Subject: Locking welding clamp for sheet and section work

Hello,

We supply body shops and light fabricators. Their welders need a hand-held locking clamp: squeeze it shut, let go, weld. They now use two clamps per joint, one on each side of the torch. We want one that holds the work at two places with the seam open between them. We expect to sell 30,000 a year.

The work runs from thin sheet to sections 40 mm thick. Sheet edges often carry a folded lip up to 20 mm high. The clamp must pass over that lip when it is opened, without being reset, and grip at least 40 mm in from the edge. A torch nozzle needs 25 mm clear between the gripping points. The jaws must pass between stiffeners 75 mm apart.

We need at least 800 N on the work from a hand squeeze of no more than 250 N, and it must hold with no hand on it. One gloved finger should release it, with 50 N at most. Some users clamp the same joint all day, so the setting must not drift.

It has to lie in a 330 mm drawer at any setting and weigh no more than 0.9 kg, because it is often used overhead. It will meet spatter, grinding dust, rain and the floor of a van. Any standard part that a user may replace should be ISO metric.

The clamp should cost us no more than EUR 12 to make, packed. We have presses and a toolroom, turning and milling, welding, and assembly benches. Forgers, foundries, moulders, heat treaters, platers, and spring and fastener makers are all within reach.

Please send us a design that we can tool up for.

Regards,
Purchasing

---

**What the joint asks of the clamp**

The brief asks for 800 N. I rate the clamp at 1 kN, a quarter more. The load acts at the tips, either shared by two gripping points or, on uneven work, mostly on one. The other cases are the snap past centre, the release under load, and the throw over a 20 mm lip.

**1. A toggle, with a screw only for the setting**

A plain screw clamp is cheap and strong. At 1.5 mm pitch, though, clearing a 20 mm lip takes more than 13 turns each time, and it needs a second hand. A toggle opens in one movement and holds itself past centre. The screw then only sets the thickness.

**2. Two forks with the torch between them**

A solid jaw would cover the seam. Each jaw is therefore a U with two prongs. The 75 mm and 25 mm limits leave at most 25 mm per prong. I use 19 mm prongs round a 29 mm window, 67 mm wide in all.

Two straight forks would leave no room for the lip. The fixed fork's tips are therefore bent over, and stand 38 mm off its prongs. The moving fork is cranked and ends in flat pads. Sheet lying on these pads can reach 49 mm in from the fixed tips before it meets the prongs.

**3. A linkage that opens past the lip**

- The jaw turns on pivot A. The moving handle turns on B, 35.9 mm from A.
- The link's pivot C is 37.1 mm from B, and its foot is 70.0 mm from C.
- With the tips set to touch, throwing the handle open parts them by about 25 mm.
- Locked, the link acts 34 mm from A and the work 105 mm from A. The link carries 1,000 × 105 / 34 = 3.1 kN.
- C stops 1 mm past centre. More would hold harder, but would also raise the release force.

**4. A loose foot on the screw**

The link could be pinned to a sliding block, but that adds a block, a pin and a guide. The link only ever pushes, so its 6 mm radius foot stands on the screw's flat end. The handle's back takes the side thrust. Two nibs under the curled walls keep the foot in.

On the thickest work the locked link stands steepest, about 27° from the screw's axis. It then carries 1,000 × 108 / 35.3 = 3.06 kN, and puts 3.06 × cos 27° = 2.7 kN on the screw over a 6 mm width. Contact pressure is √(2,700 × 115,000 / (π × 6 × 6)) ≈ 1,660 MPa, so both faces are hardened.

The screw is M10 × 1.5 in a 12 mm thread. One turn moves the jaw about 3.9 mm. A thin ISO 4035 nut locks the setting against the sleeve.

**5. Handles pressed from sheet**

Forged handles would need their slots and pivots machined. A solid body the size of the fixed grip, 17 × 19 × 166 mm, would also weigh about 420 g, nearly half the allowance. The EUR 12 aim and the mass both point to pressed channels.

The fixed handle is one blank of 2.5 mm 16MnCr5. It forms the cheeks, the link's guide, the spring's tab and the screw's sleeve. It is soft for forming, then case-hardened, because the foot rubs on it. The moving handle is 2 mm C45.

**6. Jaws of plate, welded and then hardened**

Forging each jaw in one piece would need costly dies and trimming. Instead, forks pressed from 5 mm plate are welded to flat plates. A slot in each fork slides down a 30° ramp and centres it, and a horn on the plate backs it.

The moving fork is the worse loaded. Near the foot of its window, 41 mm of plate carries the load at a 61 mm lever: 1,000 × 61 / (41 × 5² / 6) ≈ 360 MPa, taken as flat plate. With the whole load on one prong that doubles to about 710 MPa, and a full 250 N squeeze, at 1.25 kN or more, makes it at least 890 MPa. Soft C45 would bend, so the jaws are hardened to 44 HRC after welding, and then yield at about 1,200 MPa, or 1.7 kN on one prong. In 4 mm plate 1.25 kN would already give about 1,400 MPa, while 6 mm plate would take the clamp past 0.9 kg. Ribs stiffen the prongs.

The jaw carrier is 6 mm thick and the fixed shank 6.3 mm. The cheeks are riveted tight on the shank, which leaves the carrier 0.3 mm of play.

**7. Pivots and release**

The pivots are 5.85 mm semi-tubular rivets in 6 mm holes. A carries the most, about 3.7 kN: 3,700 / (2 × 26.9) = 69 MPa in double shear. Soft shanks would wear first and slowly widen the gap at the tips. Those of A, B and C are therefore hardened, at the cost of a heat treatment, and only their tails stay soft for setting.

The release lever lies in the moving handle and is also the locked stop. It swings 22° and throws C to 3 mm before centre. An extension spring then opens the jaw. A wave washer's drag keeps the lever home.

**How the pieces are made at 30,000 a year**

- Fixed handle: blank, press, lance the tab, curl the walls, wrap the sleeve and weld its seam. Drill and tap afterwards, so that holes line up. Case-harden and chrome.
- Moving handle: blank, press, drill and ream in line, harden, chrome.
- Forks: blank, press ribs and bends. The fixed fork's 4 mm inside bend needs an anneal between strokes.
- Shank and carrier: blank and drill; coin the carrier's spring eye. Weld on the forks, then harden and nickel plate.
- Link: blank, coin toe, finger and nibs, ream, harden, blacken.
- Release lever: press from 1 mm C45, drill, harden, blacken.
- Screw: cold-head 23MnB4, roll thread and knurl, harden, blacken.
- Rivets and lever pin: cold-head, induction-harden the shanks of A, B and C, and plate. Leave all the tails soft so that they can be set.
- Spring: coil from 1 mm wire.
- Bought: M10 thin nut and DIN 137 M3 wave washer.

**Putting the toggle together**

1. Weld each fork to its plate in a jig that holds the tips; harden and plate.
2. Rivet the shank between the cheeks, flush on both sides.
3. Put the link's foot in where the walls are open, and slide it down under their curl.
4. Fit the carrier and set rivet A.
5. Hook the spring on the tab, then in the carrier's eye.
6. Pin the release lever and wave washer in the moving handle.
7. Set rivets B and C, leaving both free to turn.
8. Run the nut on the screw, and the screw into the sleeve.
9. Oil the pivots, foot and thread. Check that both pairs of tips meet, then lock and release on thin and thick gauges.

**Check against the brief**

| Target | Verdict |
|---|---|
| Thin sheet to 40 mm | Met: tips close to about 0.1 mm and lock at up to 47 mm |
| Pass a 20 mm lip without resetting | Met: tips part by about 25 mm from touching |
| Grip 40 mm in | Met: 49 mm |
| 25 mm for the nozzle | Met: 29 mm |
| Pass between stiffeners 75 mm apart | Met: 67 mm |
| 800 N from 250 N of squeeze | To be tested: I estimate 1 kN from 200 N or less |
| Holds with no hand | Met by layout, 1 mm past centre; to be tested under vibration |
| Release within 50 N, gloved finger | To be tested: I estimate 25 to 35 N, oiled. Room under the lever is tight for a glove; if a gloved finger can't lift it, its end must reach further past the handle |
| Setting must not drift | Missed: the lock nut holds the screw, and hardened pivots wear more slowly, but how far the gap still widens in a day's work is not known |
| 330 mm drawer | Met: about 280 mm with tips touching, 297 mm with the screw backed out |
| 0.9 kg | Met: about 0.86 kg with the 5 mm forks |
| Spatter, dust, rain and the floor of a van | Every piece that we make is plated or blackened; to be tested. The blackened ones need oil. Knocks are not covered by any sum here: drop tests must show that tips and lever stay true |
| ISO metric | Met: M10 × 1.5 and ISO 4035 |
| 30,000 a year | Served by pressing, cold heading and bought standard parts |
| EUR 12 | Not costed. Pressed handles, welded plate jaws and the loose foot serve it, but pieces, finishes, assembly and packing must be priced before we tool up |

Weak spots that must be tested before release:

- The fork roots, with a full 250 N squeeze on one prong. My sum takes them as flat plate and leaves out the twist that a load on one side brings. It also leaves out the weld at the horn, and fatigue where the clamp is used all day. All three must be worked out before the test. If 1 kN takes much less than 200 N, a full squeeze may also come near the 1.7 kN at which one prong yields. This is not a 2 kN clamp, and a fork that gives way overhead drops the work.
- The pivots, by measuring the gap at the tips over some days' work. They start with 0.15 mm of play, and even hardened shanks will wear in grinding dust. To cure the drift, the pivots must be sealed against the dust or given wider bearings; neither is in the model yet.

Weak spots that stay open:

- On thick work the fixed tips bear on an edge, not squarely. They must be crowned, unless the buyer allows the mark that an edge leaves; I have no answer on that so far.
- The screw has no end stop and can be wound right out. It needs one, such as a pin pressed across the thread near its hardened end after assembly, which has still to be drawn.

design.py (build123d, millimetres) builds the pieces and their assembly, and ends with product, the parts list, where each made piece names the folder of its shop programs. Its other words: bodies: what moves as one, the first standing still; joins: how the copies of a body hold; joints: a tree, each at 0 in the pose drawn; after: joints that move first; holds_by: the pair that keeps a setting, or hand, or load; stops: copies that meet at the end of a range; loops: pins that close a linkage; springs: their two ends; order: each copy with the way it comes from, and how far; show: about six seconds of the product at work; stands: false if it is held, hung or bolted down; yearly: how many are made in a year; spec: the ratings, loads, sizes and flows of such a product.

FILE: design.py
import math
from itertools import pairwise

from build123d import *


# Points are (x, z) in the plane of the linkage; a third figure is a corner's radius.
FIXED_SHEET, MOVING_SHEET, LEVER_SHEET, FORK_PLATE, PLATE = 2.5, 2, 1, 5, 6
SLOT = PLATE + 0.3  # the room for carrier and link; the shank, of 1/4 inch strip, fills it and keeps the riveted cheeks off the carrier
CHEEK, EAR = SLOT / 2 + FIXED_SHEET, SLOT / 2 + MOVING_SHEET  # half the widths of the two handles at their rivets
THROUGH = 12  # from the middle plane, past the widest wall

# Linkage, with the handles thrown open
PIVOT_A = (22.2, 169.2)  # carrier in the fixed handle
JAW_OPEN, HANDLE_OPEN = 13.8, 22
CARRIER_B = (34.9, -8.3)  # the moving handle's pivot, from A
HANDLE_C, HANDLE_D = (-14.7, -34.1), (-13.7, -66.5)  # the link's and the lever's pivots, from B
SEAT = (0, 70.2)  # centre of the link's foot, which turns between the screw's end and the handle's back
LOCKED = 50.6  # the link's swing to its stop, where C lies 1 past centre
LIFT = 22  # the lever's swing, which throws C 3 before centre, beyond the friction of dry pivots

# Adjusting screw, ISO 261 M10 x 1.5, and its thin nut, ISO 4035
THREAD, PITCH, HEAD_D, HEAD_H, KNURLS, KNURL_DEPTH = 10, 1.5, 17, 7, 36, 0.3
CORE_D, PITCH_D, THREAD_Z, THREAD_TOP = THREAD - PITCH, THREAD - 0.65 * PITCH, HEAD_H + 1.5 * PITCH, 63
NUT_Z, NUT_AF, NUT_H = 12.5, 16, 5

# Fixed handle. Rows are z, back, half width, and the x at which the walls would curl shut.
SLEEVE_R = CORE_D / 2 + FIXED_SHEET  # wrapped to the thread's core, so that the tap cuts full flanks
SLEEVE_Z, SLEEVE_TOP, NECK_TOP, SEAM, BARREL_R = 29.5, 41.5, 50, 0.6, 8.7
FIXED_ROWS = [*[(z, -SLEEVE_R, SLEEVE_R, SLEEVE_R + 0.1) for z in (24, SLEEVE_TOP)], *[(z, -BARREL_R, BARREL_R, 10) for z in (NECK_TOP, 82)],
              (104, -BARREL_R, BARREL_R, 22), (128, -9, 7.6, 36), (149, -10, CHEEK, 40), (202, -12, CHEEK, 40)]
LIP_EDGE = [(10.5, SLEEVE_Z), (10.5, 86)]
CHEEK_EDGE = [(11.6, 104), (15, 122), (22.4, 148.6), (29.8, 171), (25.6, 182.2), (15, 190.7), (2, 195), (-14, 196)]
SHANK_RIVETS = [(2.4, 185.4), (1.8, 156.6)]
TAB_ROOT, TAB_LENGTH, TAB_WIDTH, TAB_LEAN = (-8.5, 103), 10.5, 3, 45  # the spring's tab, lanced inward from the back

# Forks: z runs from the base along the prongs, and the gripping side faces +x
FORK_WIDTH, WINDOW, WINDOW_Z, TIP_R = 67, 29, 37, 2.5
SADDLE_PLAY, SADDLE_Z, LUG = 0.2, 0.3, 2  # a slot between two lugs straddles the plate, and centres the fork for welding
RAMP = 30  # the slot's floor slides down it, until the fork lies on the horn
GROOVE_R, RIB_HEIGHT, RIB_GAP = 8, 2.6, 5
FIXED_FORK_AT, FIXED_FORK_LEAN = (12.6, 204.8), 6
# legs: length and lean of the gripping face; rib: its height along the prong, from the U's base
FIXED_FORK = dict(legs=((68.5, 0), (38.3, 86)), bend=4, tip_lean=86, rib=((58, RIB_HEIGHT), (67, 1.4), (72, 1.3), (103, -0.1)),
                  saddle=SLOT + SADDLE_PLAY)
MOVING_FORK_AT, CRANK = (27.2, 15), 13  # from A
MOVING_FORK = dict(legs=((50, 0), (20, 20), (26.5, CRANK)), bend=40, tip_lean=0, rib=((65, RIB_HEIGHT), (70, 1.8), (75, -0.5)),
                   saddle=PLATE + SADDLE_PLAY)

# Carrier's eye, and the spring
EYE_AT, EYE_R, EYE_RECESS_R, EYE_HOLE, EYE_WEB = (14.5, -9.5), 5.3, 6.5, 4.5, 2.5
WIRE, SPRING_D = 1, 6
COILS, SPRING_FREE, HOOK_ON_TAB = 43, 52, 5

# Toggle link, from its foot toward pivot C. The lobe is the locked stop, the finger past C the open one.
FOOT_R, LOCKED_LEAN, SWING = 6, 31, 20  # the link leans in the fixed handle, and swings on its foot
NIB_AT, NIB_D, NIB_H = (0.6, 2.5), 4.4, 1.5  # swaged up on both faces, they keep the foot under the curled walls
FINGER_R, FINGER_LENGTH, FINGER_LEAN = 2.9, 18.4, -11  # its round end lands in the middle of the moving handle's back
LOBE = [(3, 15.5, 5), (11.2, 22, 3), (8, 30, 3), (3, 33, 3)]
LINK_EYE = [(6.5, 68, 10), (6.5, 77.5, 6), (-6.5, 77.5, 6)]
LINK = [(-4.8, 0), (4.5, 0), *LOBE, *LINK_EYE, (-6.5, 32, 10), (-7.8, 26, 10)]

# Moving handle and release lever, from B. Rows are z, back, half width.
EAR_R, BACK_TOP, PIN_HALF = 8, -10.5, 8
WASHER_D, WASHER_BORE, WASHER_H, WASHER_GAP = 7, 3.2, 0.5, 0.6  # a wave washer, DIN 137 M3, drags on the lever so that it stays home
LEVER_HALF, LEVER_Y, HUMP_HALF = PIN_HALF - MOVING_SHEET - WASHER_GAP / 2, 0.27, 2.5
MOVING_ROWS = [(-146, 6.3, 8.5), (-128, 2.3, 8.5), (-110, -0.7, 8.5), (-90, -3, 8.5), (-72, -3.3, PIN_HALF), (-62, -2.5, PIN_HALF),
               (-40, 1.4, EAR), (BACK_TOP, 7.6, EAR), (-1, 14, EAR), (12, 15, EAR)]
MOVING_EDGE = [(-23.2, -35, 20), (-18.8, -62, 200), (-16, -92, 200), (-10.5, -119, 150), (-6.5, -138, 9), (12, -140.5)]
LEVER_ROWS = [(-165, 10.2, 6), (-139, 2.6, 6), (-118, -2.3, 6), (-91, -6.1, HUMP_HALF), (-78, -6.5, HUMP_HALF),
              (-68, -6.7, LEVER_HALF), (-64, -6.7, LEVER_HALF), (-53, -6.6, 4.6)]
# The lobe bears near the pin while the toggle is under load, and is then thrown by the hump
LEVER_NOSE = [(0, -59.9), (-17.8, -59.9, 4), (-18, -66, 10), (-21.5, -76.6, 14), (-21, -82.5, 3), (-23.9, -86.5, 2), (-21.5, -90.5, 2), (-17, -94.5, 4)]
LEVER = [*LEVER_NOSE, (-12, -122, 80), (-6.5, -139, 60), (0.5, -158, 4), (12, -160)]

# Rivets
RIVET_HOLE, RIVET_PLAY, FLUSH_HEAD = 6, 0.15, 7.6  # the shanks are sized for 5.5 kN in double shear
BORE_DEPTH = 0.3  # into the cheek, so that the rivet is solid where it is sheared
PIVOT_RIVET = dict(hole=RIVET_HOLE, grip=2 * EAR, head=9, bore=4.2)
JAW_RIVET = dict(PIVOT_RIVET, grip=2 * CHEEK)
LEVER_PIN = dict(hole=3, grip=2 * PIN_HALF, head=4.5, bore=1.8)


def turned(point, angle, origin=(0, 0)):
    """Where a point lies if its piece stands at origin and leans toward +x by angle."""
    c, s = math.cos(math.radians(angle)), math.sin(math.radians(angle))
    return (origin[0] + point[0] * c + point[1] * s, origin[1] - point[0] * s + point[1] * c, *point[2:])


def xyz(point):
    return [point[0], 0, point[1]]


def place(point, lean=0):
    return Location(xyz(point), (0, lean, 0))


PIVOT_B = turned(CARRIER_B, JAW_OPEN, PIVOT_A)
PIVOT_C, PIVOT_D = (turned(p, -HANDLE_OPEN, PIVOT_B) for p in (HANDLE_C, HANDLE_D))
LINK_LENGTH = math.dist(PIVOT_C, SEAT)
LINK_LEAN = math.degrees(math.asin(PIVOT_C[0] / LINK_LENGTH))
EYE, HOOK = turned(EYE_AT, JAW_OPEN, PIVOT_A), turned((FIXED_SHEET / 2, -HOOK_ON_TAB), -TAB_LEAN, TAB_ROOT)
SPRING_LEAN = math.degrees(math.atan2(EYE[0] - HOOK[0], EYE[1] - HOOK[1]))
ANCHOR = turned((0, -(SPRING_D - WIRE) / 2), SPRING_LEAN, HOOK)
SPRING_LENGTH = math.dist(EYE, ANCHOR) - (EYE_HOLE - WIRE) / 2


def rounded(corners):
    """A face through corners, each with its radius."""
    with BuildSketch(mode=Mode.PRIVATE) as sketch:
        with BuildLine():
            points, ends = [Vector(c[:2]) for c in corners], []
            for corner, before, at, after in zip(corners, points[-1:] + points, points, points[1:] + points):
                back, on = (before - at).normalized(), (after - at).normalized()
                cut = sum(corner[2:]) / math.tan(math.radians(back.get_angle(on)) / 2)
                ends += [at + back * cut, at + on * cut]
                if cut:
                    TangentArc(*ends[-2:], tangent=-back)
            for start, end in zip(ends[1::2], ends[2::2] + ends[:1]):
                Line(start, end)
        make_face()
    return sketch.sketch


def row_at(rows, z):
    """The sizes at z, on smooth curves through the rows that stay level where a size repeats."""
    rates = [[(v - u) / (b[0] - a[0]) for u, v in zip(a, b)] for a, b in pairwise(rows)]
    slopes = [rates[0], *([2 * p * q / (p + q) if p * q > 0 else 0 for p, q in zip(*pair)] for pair in pairwise(rates)), rates[-1]]
    k = sum(row[0] < z for row in rows[1:-1])
    h = rows[k + 1][0] - rows[k][0]
    t = (z - rows[k][0]) / h
    return [a + (b - a) * t * t * (3 - 2 * t) + h * t * (1 - t) * (p * (1 - t) - q * t) for a, b, p, q in zip(rows[k], rows[k + 1], slopes[k], slopes[k + 1])]


def channel(rows, inset, step=3.5):
    """The round-backed body that a handle is formed over, inset from the handle's outer face."""
    count = round((rows[-1][0] - rows[0][0]) / step)
    with BuildPart(mode=Mode.PRIVATE) as body:
        for i in range(count + 1):
            z, back, half, *front = row_at(rows, rows[0][0] + (rows[-1][0] - rows[0][0]) * i / count)
            front = front[0] if front else -45
            with BuildSketch(Plane.XY.offset(z)), Locations(((back + front) / 2, 0)):
                SlotOverall(abs(front - back) - 2 * inset, 2 * (half - inset))
        loft()
    return body.part


def fixed_handle(rows, lip_edge):
    """One blank, pressed to a U; its lower walls are curled in to a slot, and its end is wrapped to a sleeve with a welded seam."""
    with BuildPart() as handle:
        add(channel(rows, 0))
        add(channel(rows, FIXED_SHEET), mode=Mode.SUBTRACT)
        with BuildSketch(Plane.XZ):
            with BuildLine():
                Spline(lip_edge[-1], *CHEEK_EDGE)
                Polyline(CHEEK_EDGE[-1], (CHEEK_EDGE[-1][0], SLEEVE_Z), *lip_edge)
            make_face()
        extrude(amount=THROUGH, both=True, mode=Mode.INTERSECT)
        with BuildSketch(Plane.YZ):  # the link's slot
            Polygon((0, SLEEVE_TOP), (SLOT / 2, NECK_TOP - 4), (SLOT / 2, 100), (-SLOT / 2, 100), (-SLOT / 2, NECK_TOP - 4), align=None)
        extrude(amount=THROUGH, mode=Mode.SUBTRACT)
        with BuildSketch(Plane.XY.offset(SLEEVE_Z - 5)), Locations((SLEEVE_R + SEAM / 2, 0)):  # the seam
            RegularPolygon(1.5 * SEAM, 4)
        extrude(amount=NECK_TOP - SLEEVE_Z, mode=Mode.SUBTRACT)
        with Locations((0, 0, NECK_TOP)):
            Hole(THREAD / 2, NECK_TOP - SLEEVE_Z)
        with Locations(Plane.XZ), Locations(PIVOT_A):
            Hole(RIVET_HOLE / 2)
        with Locations([place(p) * Rot(way * 90, 0, 0) * Pos(0, 0, CHEEK) for p in SHANK_RIVETS for way in (-1, 1)]):
            CounterSinkHole(RIVET_HOLE / 2, FLUSH_HEAD / 2, CHEEK, 90)
    return handle.part


def make_fixed_handle():
    with BuildPart() as handle:
        add(fixed_handle(FIXED_ROWS, LIP_EDGE))
        for lean, thickness, mode in ((0, 2 * FIXED_SHEET, Mode.SUBTRACT), (TAB_LEAN, FIXED_SHEET, Mode.ADD)):  # the window, then its tab
            with Locations(place(TAB_ROOT, -lean) * Pos(FIXED_SHEET / 2, 0, 0)):
                Box(thickness, TAB_WIDTH, TAB_LENGTH, align=(Align.CENTER, Align.CENTER, Align.MAX), mode=mode)
    return handle.part


def make_moving_handle():
    with BuildPart() as handle:
        add(channel(MOVING_ROWS, 0))
        add(channel(MOVING_ROWS, MOVING_SHEET), mode=Mode.SUBTRACT)
        with BuildSketch(Plane.XZ):
            add(rounded([turned((-EAR_R, 0), 22.5), *MOVING_EDGE, (12, BACK_TOP), (2.8, BACK_TOP, 1), turned((EAR_R, 0), 30)]))
            Circle(EAR_R)
        extrude(amount=THROUGH, both=True, mode=Mode.INTERSECT)
        with Locations(Plane.XZ):
            with Locations((0, 0), HANDLE_C):
                Hole(RIVET_HOLE / 2)
            with Locations(HANDLE_D):
                Hole(LEVER_PIN["hole"] / 2)
    return handle.part


def make_release_lever():
    with BuildPart() as lever:
        add(channel(LEVER_ROWS, 0))
        add(channel(LEVER_ROWS, LEVER_SHEET), mode=Mode.SUBTRACT)
        with BuildSketch(Plane.XZ):
            add(rounded(LEVER))
            with Locations(HANDLE_D):
                Circle(LEVER_PIN["hole"] / 2, mode=Mode.SUBTRACT)
        extrude(amount=THROUGH, both=True, mode=Mode.INTERSECT)
    return lever.part


def fork_face(legs, beyond=0):
    """The corners of a fork's gripping face, run on past both ends."""
    points = [(0, 0)]
    for length, lean in legs:
        points.append(turned((0, length), lean, points[-1]))
    return [(0, -beyond), *points[1:-1], turned((0, beyond), legs[-1][1], points[-1])]


def fork_rib(depth, legs, bend, rib):
    """The bead that rises beside the horn, follows one prong over its bends, and fades."""
    middle, centre = (FORK_WIDTH + WINDOW) / 4, (WINDOW_Z + FORK_WIDTH / 2) / 2
    with BuildLine(mode=Mode.PRIVATE) as line:
        FilletPolyline(fork_face(legs), radius=bend)
    profile, turn = line.wire(), middle * math.pi / 2
    heights = [(RIB_GAP, -0.5), (RIB_GAP + 5, 1.8), (RIB_GAP + 10, RIB_HEIGHT), *[(z + turn - centre, height) for z, height in rib]]

    def station(s):
        angle = min(s, turn) / middle
        along = (centre - middle * math.cos(angle) + max(s - turn, 0)) / profile.length
        (x, z, _), way = profile @ along, profile % along
        return Plane((x, middle * math.sin(angle), z), (way.Y, 0, -way.X), (way.X * math.sin(angle), math.cos(angle), way.Y * math.sin(angle)))

    fine, planes = [RIB_GAP + (heights[-1][0] - RIB_GAP) * i / 500 for i in range(501)], []
    for s in fine:  # a section at every 3 mm of the crest
        plane = station(s)
        if not planes or s == fine[-1] or (plane.from_local_coords((-8, 0)) - planes[-1][1].from_local_coords((-8, 0))).length > 3:
            planes.append((s, plane))
    with BuildPart(mode=Mode.PRIVATE) as bead:
        for s, plane in planes:
            with BuildSketch(plane):
                with Locations((GROOVE_R - row_at(heights, s)[1], 0)):
                    Circle(GROOVE_R + depth)
                split(bisect_by=Plane.YZ.offset(1.5), keep=Keep.BOTTOM)
        loft()
    return bead.part


def fork_form(depth, legs, bend, rib):
    """All that lies on the gripping side of a fork, and depth into its plate."""
    face, bead = fork_face(legs, 10), fork_rib(depth, legs, bend, rib)
    with BuildPart(mode=Mode.PRIVATE) as form:
        with BuildSketch(Plane.XZ):
            add(rounded([face[0], *[(*p, bend) for p in face[1:-1]], face[-1], (60, face[-1][1]), (60, face[0][1])]))
            if depth:
                offset(amount=depth)
        extrude(amount=FORK_WIDTH / 2 + 10, both=True)
        add([bead, bead.mirror(Plane.XZ)])
    return form.part


def fork_outline(length, margin=0, saddle=0):
    """The flat U; with a margin, the blank that is trimmed to it."""
    with BuildSketch(mode=Mode.PRIVATE) as u:
        with Locations((0, length)):
            SlotCenterPoint((0, 0), (0, FORK_WIDTH / 2 - length), FORK_WIDTH + 2 * margin)
            SlotCenterPoint((0, 0), (0, WINDOW_Z - length), WINDOW - 2 * margin, mode=Mode.SUBTRACT)
            Rectangle(2 * FORK_WIDTH, 2 * length, align=(Align.CENTER, Align.MIN), mode=Mode.SUBTRACT)
        if saddle:
            half = saddle / 2 + LUG
            add(rounded([(-half, -LUG, 1), (half, -LUG, 1), (half + 2 * LUG, 2 * LUG), (-half - 2 * LUG, 2 * LUG)]))
            with Locations((0, SADDLE_Z)):
                Rectangle(saddle, 3 * LUG, align=(Align.CENTER, Align.MAX), mode=Mode.SUBTRACT)
    return u.sketch


def fork(legs, bend, rib, tip_lean, saddle):
    with BuildPart() as part:
        add(fork_form(FORK_PLATE, legs, bend, rib))
        add(fork_form(0, legs, bend, rib), mode=Mode.SUBTRACT)
        with BuildSketch(Plane.YZ):
            add(fork_outline(120, saddle=saddle))
        extrude(amount=55, both=True, mode=Mode.INTERSECT)
        with BuildSketch(Plane(place(fork_face(legs)[-1], tip_lean) * Plane.YZ.location)):  # the tips
            with Locations((0, -TIP_R)):
                Rectangle(2 * FORK_WIDTH, 40, align=(Align.CENTER, Align.MIN))
            with GridLocations((FORK_WIDTH + WINDOW) / 2, 0, 2, 1):
                RectangleRounded((FORK_WIDTH - WINDOW) / 2, 20, TIP_R, align=(Align.CENTER, Align.MAX), mode=Mode.SUBTRACT)
        extrude(amount=70, both=True, mode=Mode.SUBTRACT)
    return part.part


def make_fixed_fork():
    return fork(**FIXED_FORK)


def make_moving_fork():
    return fork(**MOVING_FORK)


def seat(at, lean, side, horn):
    """Corners of a fork's seat: a ramp that runs through its slot, and the horn behind."""
    slope = math.tan(math.radians(RAMP))
    corners = [(4.5, SADDLE_Z + 4.5 * slope, 2.5), (-FORK_PLATE, SADDLE_Z - FORK_PLATE * slope, 1.2), (-FORK_PLATE, horn, 1)]
    return [turned((side * x, *rest), lean, at) for x, *rest in corners]


SHANK_FOOT = [(-6, 196.6, 1), (-4.4, 149, 6), (9, 149, 6), (11, 176, 20)]  # between the cheeks
SHANK = [*SHANK_FOOT, (15, 188, 10), *seat(FIXED_FORK_AT, FIXED_FORK_LEAN, 1, 16), (3, 220.5, 4), (-11, 196.6, 1)]
CARRIER_HEEL = [(-7.8, 5.5, 7.5), (-7.8, -8, 7.5)]  # between the cheeks
CARRIER = [*CARRIER_HEEL, (8, -7.5, 10), (24, -11, 6), (31, -16.5, 7), (42, -16.5, 7.5), (48.6, 10, 50), (44.5, 27.5, 10),
           *seat(MOVING_FORK_AT, CRANK, -1, 18)[::-1], (19, 14.5, 5)]


def make_jaw_shank():
    with BuildPart() as shank:
        with BuildSketch(Plane.XZ):
            add(rounded(SHANK))
            with Locations(SHANK_RIVETS):
                Circle(RIVET_HOLE / 2, mode=Mode.SUBTRACT)
        extrude(amount=SLOT / 2, both=True)
    return shank.part


def carrier_outline():
    with BuildSketch(mode=Mode.PRIVATE) as carrier:
        add(rounded(CARRIER))
        with Locations(EYE_AT):
            Circle(EYE_R)
    return carrier.sketch


def make_jaw_carrier():
    with BuildPart() as carrier:
        with BuildSketch(Plane.XZ):
            add(carrier_outline())
            with Locations((0, 0), CARRIER_B):
                Circle(RIVET_HOLE / 2, mode=Mode.SUBTRACT)
            with Locations(EYE_AT):
                Circle(EYE_HOLE / 2, mode=Mode.SUBTRACT)
        extrude(amount=PLATE / 2, both=True)
        for way in (-1, 1):  # the eye is coined thin for the spring's hook
            with BuildSketch(Plane.XZ.offset(way * EYE_WEB / 2)), Locations(EYE_AT):
                Circle(EYE_RECESS_R)
            extrude(amount=way * PLATE, mode=Mode.SUBTRACT)
    return carrier.part


def link_foot():
    """Straight across its heel, which bears on the screw's end; coined round across its toe, which bears in the handle's back."""
    with BuildPart(mode=Mode.PRIVATE) as foot:
        with BuildSketch(Plane.XZ):
            with BuildLine():
                ball = CenterArc((0, 0), FOOT_R, 90, -90 - SWING)
                cone = PolarLine(ball @ 1, FOOT_R, -90 - SWING)
                Polyline(cone @ 1, (0, (cone @ 1).Y), ball @ 0)
            make_face()
        revolve(axis=Axis.Z)
        Cylinder(FOOT_R - 0.02, PLATE, rotation=(90, 0, 0), mode=Mode.INTERSECT)
    return Rot(0, -LOCKED_LEAN, 0) * foot.part


def coined_link():
    with BuildPart(mode=Mode.PRIVATE) as link:
        with BuildSketch(Plane.XZ):
            add(rounded(LINK))
        extrude(amount=PLATE / 2, both=True)
        add(link_foot())
        with Locations(place((0, LINK_LENGTH), FINGER_LEAN)):
            add(revolved([(0, 0), (FINGER_R, 0), (FINGER_R, FINGER_LENGTH, FINGER_R - 0.05), (0, FINGER_LENGTH)]))
        for way in (-1, 1):
            with BuildSketch(Plane.XZ.offset(way * PLATE / 2)), Locations(NIB_AT):
                Circle(NIB_D / 2)
            extrude(amount=way * NIB_H, taper=25)
    return link.part


def make_toggle_link():
    with BuildPart() as link:
        add(coined_link())
        with Locations(Plane.XZ), Locations((0, LINK_LENGTH)):
            Hole(RIVET_HOLE / 2)
    return link.part


def make_wave_washer():
    with BuildPart() as washer:
        Cylinder(WASHER_D / 2, WASHER_H, align=(Align.CENTER, Align.CENTER, Align.MIN))
        Hole(WASHER_BORE / 2)
    return washer.part


def revolved(corners):
    with BuildPart(mode=Mode.PRIVATE) as part:
        with BuildSketch(Plane.XZ):
            add(rounded(corners))
        revolve(axis=Axis.Z)
    return part.part


def screw_profile(shank, head):
    """Head, plain neck, threaded shank and flat end."""
    end, neck = SEAT[1] - FOOT_R, PITCH_D / 2
    return [(0, 0), (head / 2, 0, 0.8), (head / 2, HEAD_H, 0.5), (neck, HEAD_H), (neck, THREAD_Z), (shank / 2, THREAD_Z + 0.5),
            (shank / 2, THREAD_TOP), (CORE_D / 2, end), (0, end)]


def make_adjusting_screw():
    with BuildPart() as screw:
        add(revolved(screw_profile(THREAD, HEAD_D)))
        with BuildSketch():  # straight knurl
            Circle(HEAD_D)
            crest, root = HEAD_D / 2 + 0.05, HEAD_D / 2 - KNURL_DEPTH
            Polygon([turned((0, root if i % 2 else crest), -180 * i / KNURLS) for i in range(2 * KNURLS)], align=None, mode=Mode.SUBTRACT)
        extrude(amount=HEAD_H, mode=Mode.SUBTRACT)
    return screw.part

def make_lock_nut():
    with BuildPart() as nut:
        with BuildSketch():
            RegularPolygon(NUT_AF / 2, 6, major_radius=False)
        extrude(amount=NUT_H)
        bore, flat = THREAD / 2, NUT_AF / 2
        add(revolved([(bore, 0), (flat, 0), (flat + 2, 1.2), (flat + 2, NUT_H - 1.2), (flat, NUT_H), (bore, NUT_H)]), mode=Mode.INTERSECT)
    return nut.part

def tubular_rivet(hole, grip, head, bore):
    """Semi-tubular, as set: a domed head at -z, the tail rolled to a ring at +z."""
    r, top, ring = (hole - RIVET_PLAY) / 2, grip / 2, (head - bore) / 4
    with BuildPart() as rivet:
        with BuildSketch(Plane.XZ):
            with BuildLine():
                Polyline((head / 2, -top), (r, -top), (r, top), (head / 2, top))
                ThreePointArc((head / 2, top), (bore / 2 + ring, top + 0.9 * ring), (bore / 2, top))
                Polyline((bore / 2, top), (bore / 2, top - BORE_DEPTH), (0, top - BORE_DEPTH - bore / 6), (0, -top - head / 4))
                TangentArc((0, -top - head / 4), (head / 2, -top), tangent=(1, 0))
            make_face()
        revolve(axis=Axis.Z)
    return rivet.part


def make_jaw_rivet():
    return tubular_rivet(**JAW_RIVET)


def make_pivot_rivet():
    return tubular_rivet(**PIVOT_RIVET)


def make_lever_pin():
    return tubular_rivet(**LEVER_PIN)


def make_shank_rivet():
    r, neck = RIVET_HOLE / 2, CHEEK - (FLUSH_HEAD - RIVET_HOLE) / 2
    return revolved([(0, -CHEEK), (FLUSH_HEAD / 2, -CHEEK), (r, -neck), (r, neck), (FLUSH_HEAD / 2, CHEEK), (0, CHEEK)])


def make_spring():
    r = (SPRING_D - WIRE) / 2
    with BuildPart() as spring:
        with BuildSketch(Plane.XY.offset(1.7 * r)):
            Circle(SPRING_D / 2)
            Circle(SPRING_D / 2 - WIRE, mode=Mode.SUBTRACT)
        extrude(amount=SPRING_LENGTH - 3.4 * r)
        with Locations(Location((0, 0, r), (90, 0, 0)), Location((0, 0, SPRING_LENGTH - r), (90, 0, 0))):
            Torus(r, WIRE / 2)
        Box(2 * SPRING_D, 2 * SPRING_D, SPRING_LENGTH, align=(Align.CENTER, Align.CENTER, Align.MIN), mode=Mode.INTERSECT)
    return spring.part


if __name__ == "__main__":
    jaw, handle, across = place(PIVOT_A, JAW_OPEN), place(PIVOT_B, -HANDLE_OPEN), Rot(90, 0, 0)
    pivot_rivet, shank_rivet = make_pivot_rivet(), make_shank_rivet()
    assembly = Compound(children=[
        Location() * make_fixed_handle(),  # Fixed handle-1
        Location() * make_jaw_shank(),  # Jaw shank-1
        place(FIXED_FORK_AT, FIXED_FORK_LEAN) * make_fixed_fork(),  # Fixed fork-1
        jaw * make_jaw_carrier(),  # Jaw carrier-1
        jaw * place(MOVING_FORK_AT, CRANK) * Rot(0, 0, 180) * make_moving_fork(),  # Moving fork-1
        handle * make_moving_handle(),  # Moving handle-1
        Pos(0, LEVER_Y, 0) * handle * make_release_lever(),  # Release lever-1
        Pos(0, LEVER_Y - LEVER_HALF, 0) * place(PIVOT_D) * across * make_wave_washer(),  # Wave washer-1
        place(SEAT, LINK_LEAN) * make_toggle_link(),  # Toggle link-1
        Location() * make_adjusting_screw(),  # Adjusting screw-1
        Location((0, 0, NUT_Z), (0, 0, 25)) * make_lock_nut(),  # Lock nut-1
        place(ANCHOR, SPRING_LEAN) * Rot(0, 0, 90) * make_spring(),  # Spring-1
        *[place(p) * across * shank_rivet for p in SHANK_RIVETS],  # Shank rivet
        place(PIVOT_A) * across * make_jaw_rivet(),  # Jaw rivet-1
        *[place(p) * across * pivot_rivet for p in (PIVOT_B, PIVOT_C)],  # Pivot rivet
        place(PIVOT_D) * across * make_lever_pin(),  # Lever pin-1
    ])

ACROSS, UP = [0, 1, 0], [0, 0, 1]
SLEEVE_THREAD = [{"male": False, "d": THREAD, "pitch": PITCH, "from": [0, 0, SLEEVE_Z], "to": [0, 0, SLEEVE_TOP]}]
SCREW_THREAD = [{"male": True, "d": THREAD, "pitch": PITCH, "from": [0, 0, THREAD_Z], "to": [0, 0, THREAD_TOP]}]
TURN = 360
SCREW_OUT, SCREW_IN = -12 * TURN, 6 * TURN
NUT_RUN = (SLEEVE_Z - 0.1 - NUT_Z - NUT_H) / PITCH * TURN
DARK_NICKEL = "#77716a nickel"


def made(name, material, finish, **more):
    return {name: {"folder": name.lower().replace(" ", "_"), "material": material, "finish": finish, **more}}


product = {
    "name": "Locking welding clamp with U-shaped jaws",
    "yearly": 30000,
    "pieces": {
        **made("Fixed handle", "case-hardening steel 16MnCr5", "chrome", threads=SLEEVE_THREAD),
        **made("Moving handle", "steel C45", "chrome"),
        **made("Jaw shank", "steel C45", DARK_NICKEL),
        **made("Jaw carrier", "steel C45", DARK_NICKEL),
        **made("Fixed fork", "steel C45", DARK_NICKEL),
        **made("Moving fork", "steel C45", DARK_NICKEL),
        **made("Toggle link", "steel C45", "blackened steel"),
        **made("Release lever", "steel C45", "blackened steel"),
        **made("Adjusting screw", "bolt steel 23MnB4", "blackened steel", threads=SCREW_THREAD),
        **made("Spring", "spring steel", "nickel"),
        **made("Shank rivet", "cold-heading steel C10C", "nickel", set=True),
        **made("Jaw rivet", "bolt steel 23MnB4", "nickel", set=True),
        **made("Pivot rivet", "bolt steel 23MnB4", "nickel", set=True),
        **made("Lever pin", "cold-heading steel C10C", "nickel", set=True),
        "Wave washer": {"bought": "DIN137 M3"},
        "Lock nut": {"bought": "ISO4035 M10", "finish": "blackened steel"},
    },
    "bodies": {
        "frame": ["Fixed handle-1", "Jaw shank-1", "Fixed fork-1", "Shank rivet-1", "Shank rivet-2", "Jaw rivet-1"],
        "jaw": ["Jaw carrier-1", "Moving fork-1"],
        "handle": ["Moving handle-1", "Pivot rivet-1", "Pivot rivet-2", "Lever pin-1", "Wave washer-1"],
        "link": ["Toggle link-1"],
        "lever": ["Release lever-1"],
        "screw": ["Adjusting screw-1"],
        "nut": ["Lock nut-1"],
    },
    "joins": [
        # TIG in a jig that holds the prongs' tips: a 4 mm fillet round horn and ramp, of Cr-Mo filler that hardens with the jaw
        ["Fixed fork-1", "Jaw shank-1", "weld"], ["Moving fork-1", "Jaw carrier-1", "weld"],
        *[[rivet, "Fixed handle-1", "stake"] for rivet in ("Shank rivet-1", "Shank rivet-2", "Jaw rivet-1")],
        *[[rivet, "Moving handle-1", "stake"] for rivet in ("Pivot rivet-1", "Pivot rivet-2", "Lever pin-1")],
    ],
    "joints": [  # the three pivots, the link's foot and the thread are oiled at assembly
        # Sets the open jaws 3 to 73 apart, and the locked ones up to 47. The screw has no stop, and can be turned right out
        {"name": "adjust", "type": "screw", "on": "frame", "moves": "screw", "at": [0, 0, SLEEVE_Z], "axis": UP, "pitch": PITCH,
         "range": [SCREW_OUT, SCREW_IN], "after": {"toggle": 0}},
        # From the thread's run-out to the sleeve, on which it locks the setting
        {"name": "lock nut", "type": "screw", "on": "screw", "moves": "nut", "at": [0, 0, NUT_Z], "axis": UP, "pitch": PITCH,
         "range": [-TURN, NUT_RUN - SCREW_OUT], "after": {"adjust": SCREW_OUT}},
        {"name": "jaw", "type": "hinge", "on": "frame", "moves": "jaw", "at": xyz(PIVOT_A), "axis": ACROSS},  # jaw and grip follow toggle and screw
        {"name": "grip", "type": "hinge", "on": "jaw", "moves": "handle", "at": xyz(PIVOT_B), "axis": ACROSS},
        # A hand only moves the toggle: the spring holds it open, and the work's thrust holds it locked on its stop past centre
        {"name": "toggle", "type": "hinge", "on": "handle", "moves": "link", "at": xyz(PIVOT_C), "axis": [0, -1, 0], "range": [0, LOCKED], "holds_by": "hand"},
        {"name": "release", "type": "hinge", "on": "handle", "moves": "lever", "at": xyz(PIVOT_D), "axis": ACROSS, "range": [0, LIFT],
         "holds_by": ["Wave washer-1", "Release lever-1"]},
    ],
    # Spring and load press the foot into the corner between the screw's end and the handle's back; it takes no pull
    "loops": [{"between": ["link", "screw"], "type": "ball", "at": xyz(SEAT)}],
    "stops": [
        {"joint": "toggle", "at": 0, "between": ["Toggle link-1", "Moving handle-1"]},
        {"joint": "toggle", "at": LOCKED, "between": ["Toggle link-1", "Release lever-1"]},
        {"joint": "release", "at": 0, "between": ["Release lever-1", "Moving handle-1"]},
        {"joint": "release", "at": LIFT, "between": ["Release lever-1", "Moving handle-1"]},
    ],
    "springs": [{"copy": "Spring-1", "from": ["frame", xyz(ANCHOR)], "to": ["jaw", xyz(turned((0, SPRING_LENGTH), SPRING_LEAN, ANCHOR))]}],
    "order": [
        {"put": ["Fixed handle-1"]},
        {"group": "fixed jaw", "steps": [{"put": ["Jaw shank-1"]}, {"put": ["Fixed fork-1"], "from": xyz(turned((0, 1), FIXED_FORK_LEAN)), "travel": 25}]},
        {"group": "moving jaw", "steps": [{"put": ["Jaw carrier-1"]}, {"put": ["Moving fork-1"], "from": xyz(turned((0, 1), CRANK + JAW_OPEN)), "travel": 25}]},
        {"put": ["@fixed jaw"], "from": [1, 0, 0], "travel": 50},
        {"put": ["Shank rivet-1", "Shank rivet-2"], "from": ACROSS, "travel": 20},
        {"put": ["Toggle link-1"], "path": [[0, 0, 12], [3, 0, 7], [4, 0, 6], [25, 0, 14]]},  # in where the walls are open, past the tab, then down under their curl
        {"put": ["@moving jaw"], "from": [1, 0, 0], "travel": 30},
        {"put": ["Jaw rivet-1"], "from": ACROSS, "travel": 25},
        {"put": ["Spring-1"], "from": [1, 0, 0], "travel": 25},  # hooked on the tab, then stretched into the eye
        {"group": "handle", "steps": [{"put": ["Moving handle-1"]}, {"put": ["Release lever-1"], "from": [-1, 0, -0.4], "travel": 30},
                                      {"put": ["Wave washer-1"], "from": [-1, 0, -0.4], "travel": 15}, {"put": ["Lever pin-1"], "from": ACROSS, "travel": 25}]},
        {"put": ["@handle"], "from": [1, 0, 0], "travel": 40},
        {"put": ["Pivot rivet-1", "Pivot rivet-2"], "from": ACROSS, "travel": 25},
        {"group": "adjuster", "steps": [{"put": ["Adjusting screw-1"]}, {"put": ["Lock nut-1"], "from": UP, "travel": 70}]},
        {"put": ["@adjuster"], "from": [0, 0, -1], "travel": 50},
    ],
    "show": [
        {"move": {"toggle": LOCKED}, "seconds": 1.3},
        {"move": {"toggle": 40.5, "release": LIFT - 1}, "seconds": 0.9},
        {"move": {"toggle": 0, "release": 0}, "seconds": 0.6},
        {"move": {"adjust": -4 * TURN}, "seconds": 1.1},
        {"move": {"lock nut": NUT_RUN + 4 * TURN}, "seconds": 1},
        {"move": {"toggle": LOCKED}, "seconds": 1.2},
    ],
    "stands": False,
    "spec": {"size": [None, FORK_WIDTH, 280], "grams": 855, "mates": [["Adjusting screw-1", "M10"]],
             "work": [{"drive": "toggle", "by": "hand", "out": "jaw", "travel": JAW_OPEN}],
             "loads": [{"on": "Moving fork-1", "newtons": 1000, "way": xyz(turned((1, 0), JAW_OPEN)), "at": xyz(turned((36, 105), JAW_OPEN, PIVOT_A))},
                       {"on": "Fixed fork-1", "newtons": 1000, "way": [-1, 0, 0], "at": [58, 0, 274]}]},
}
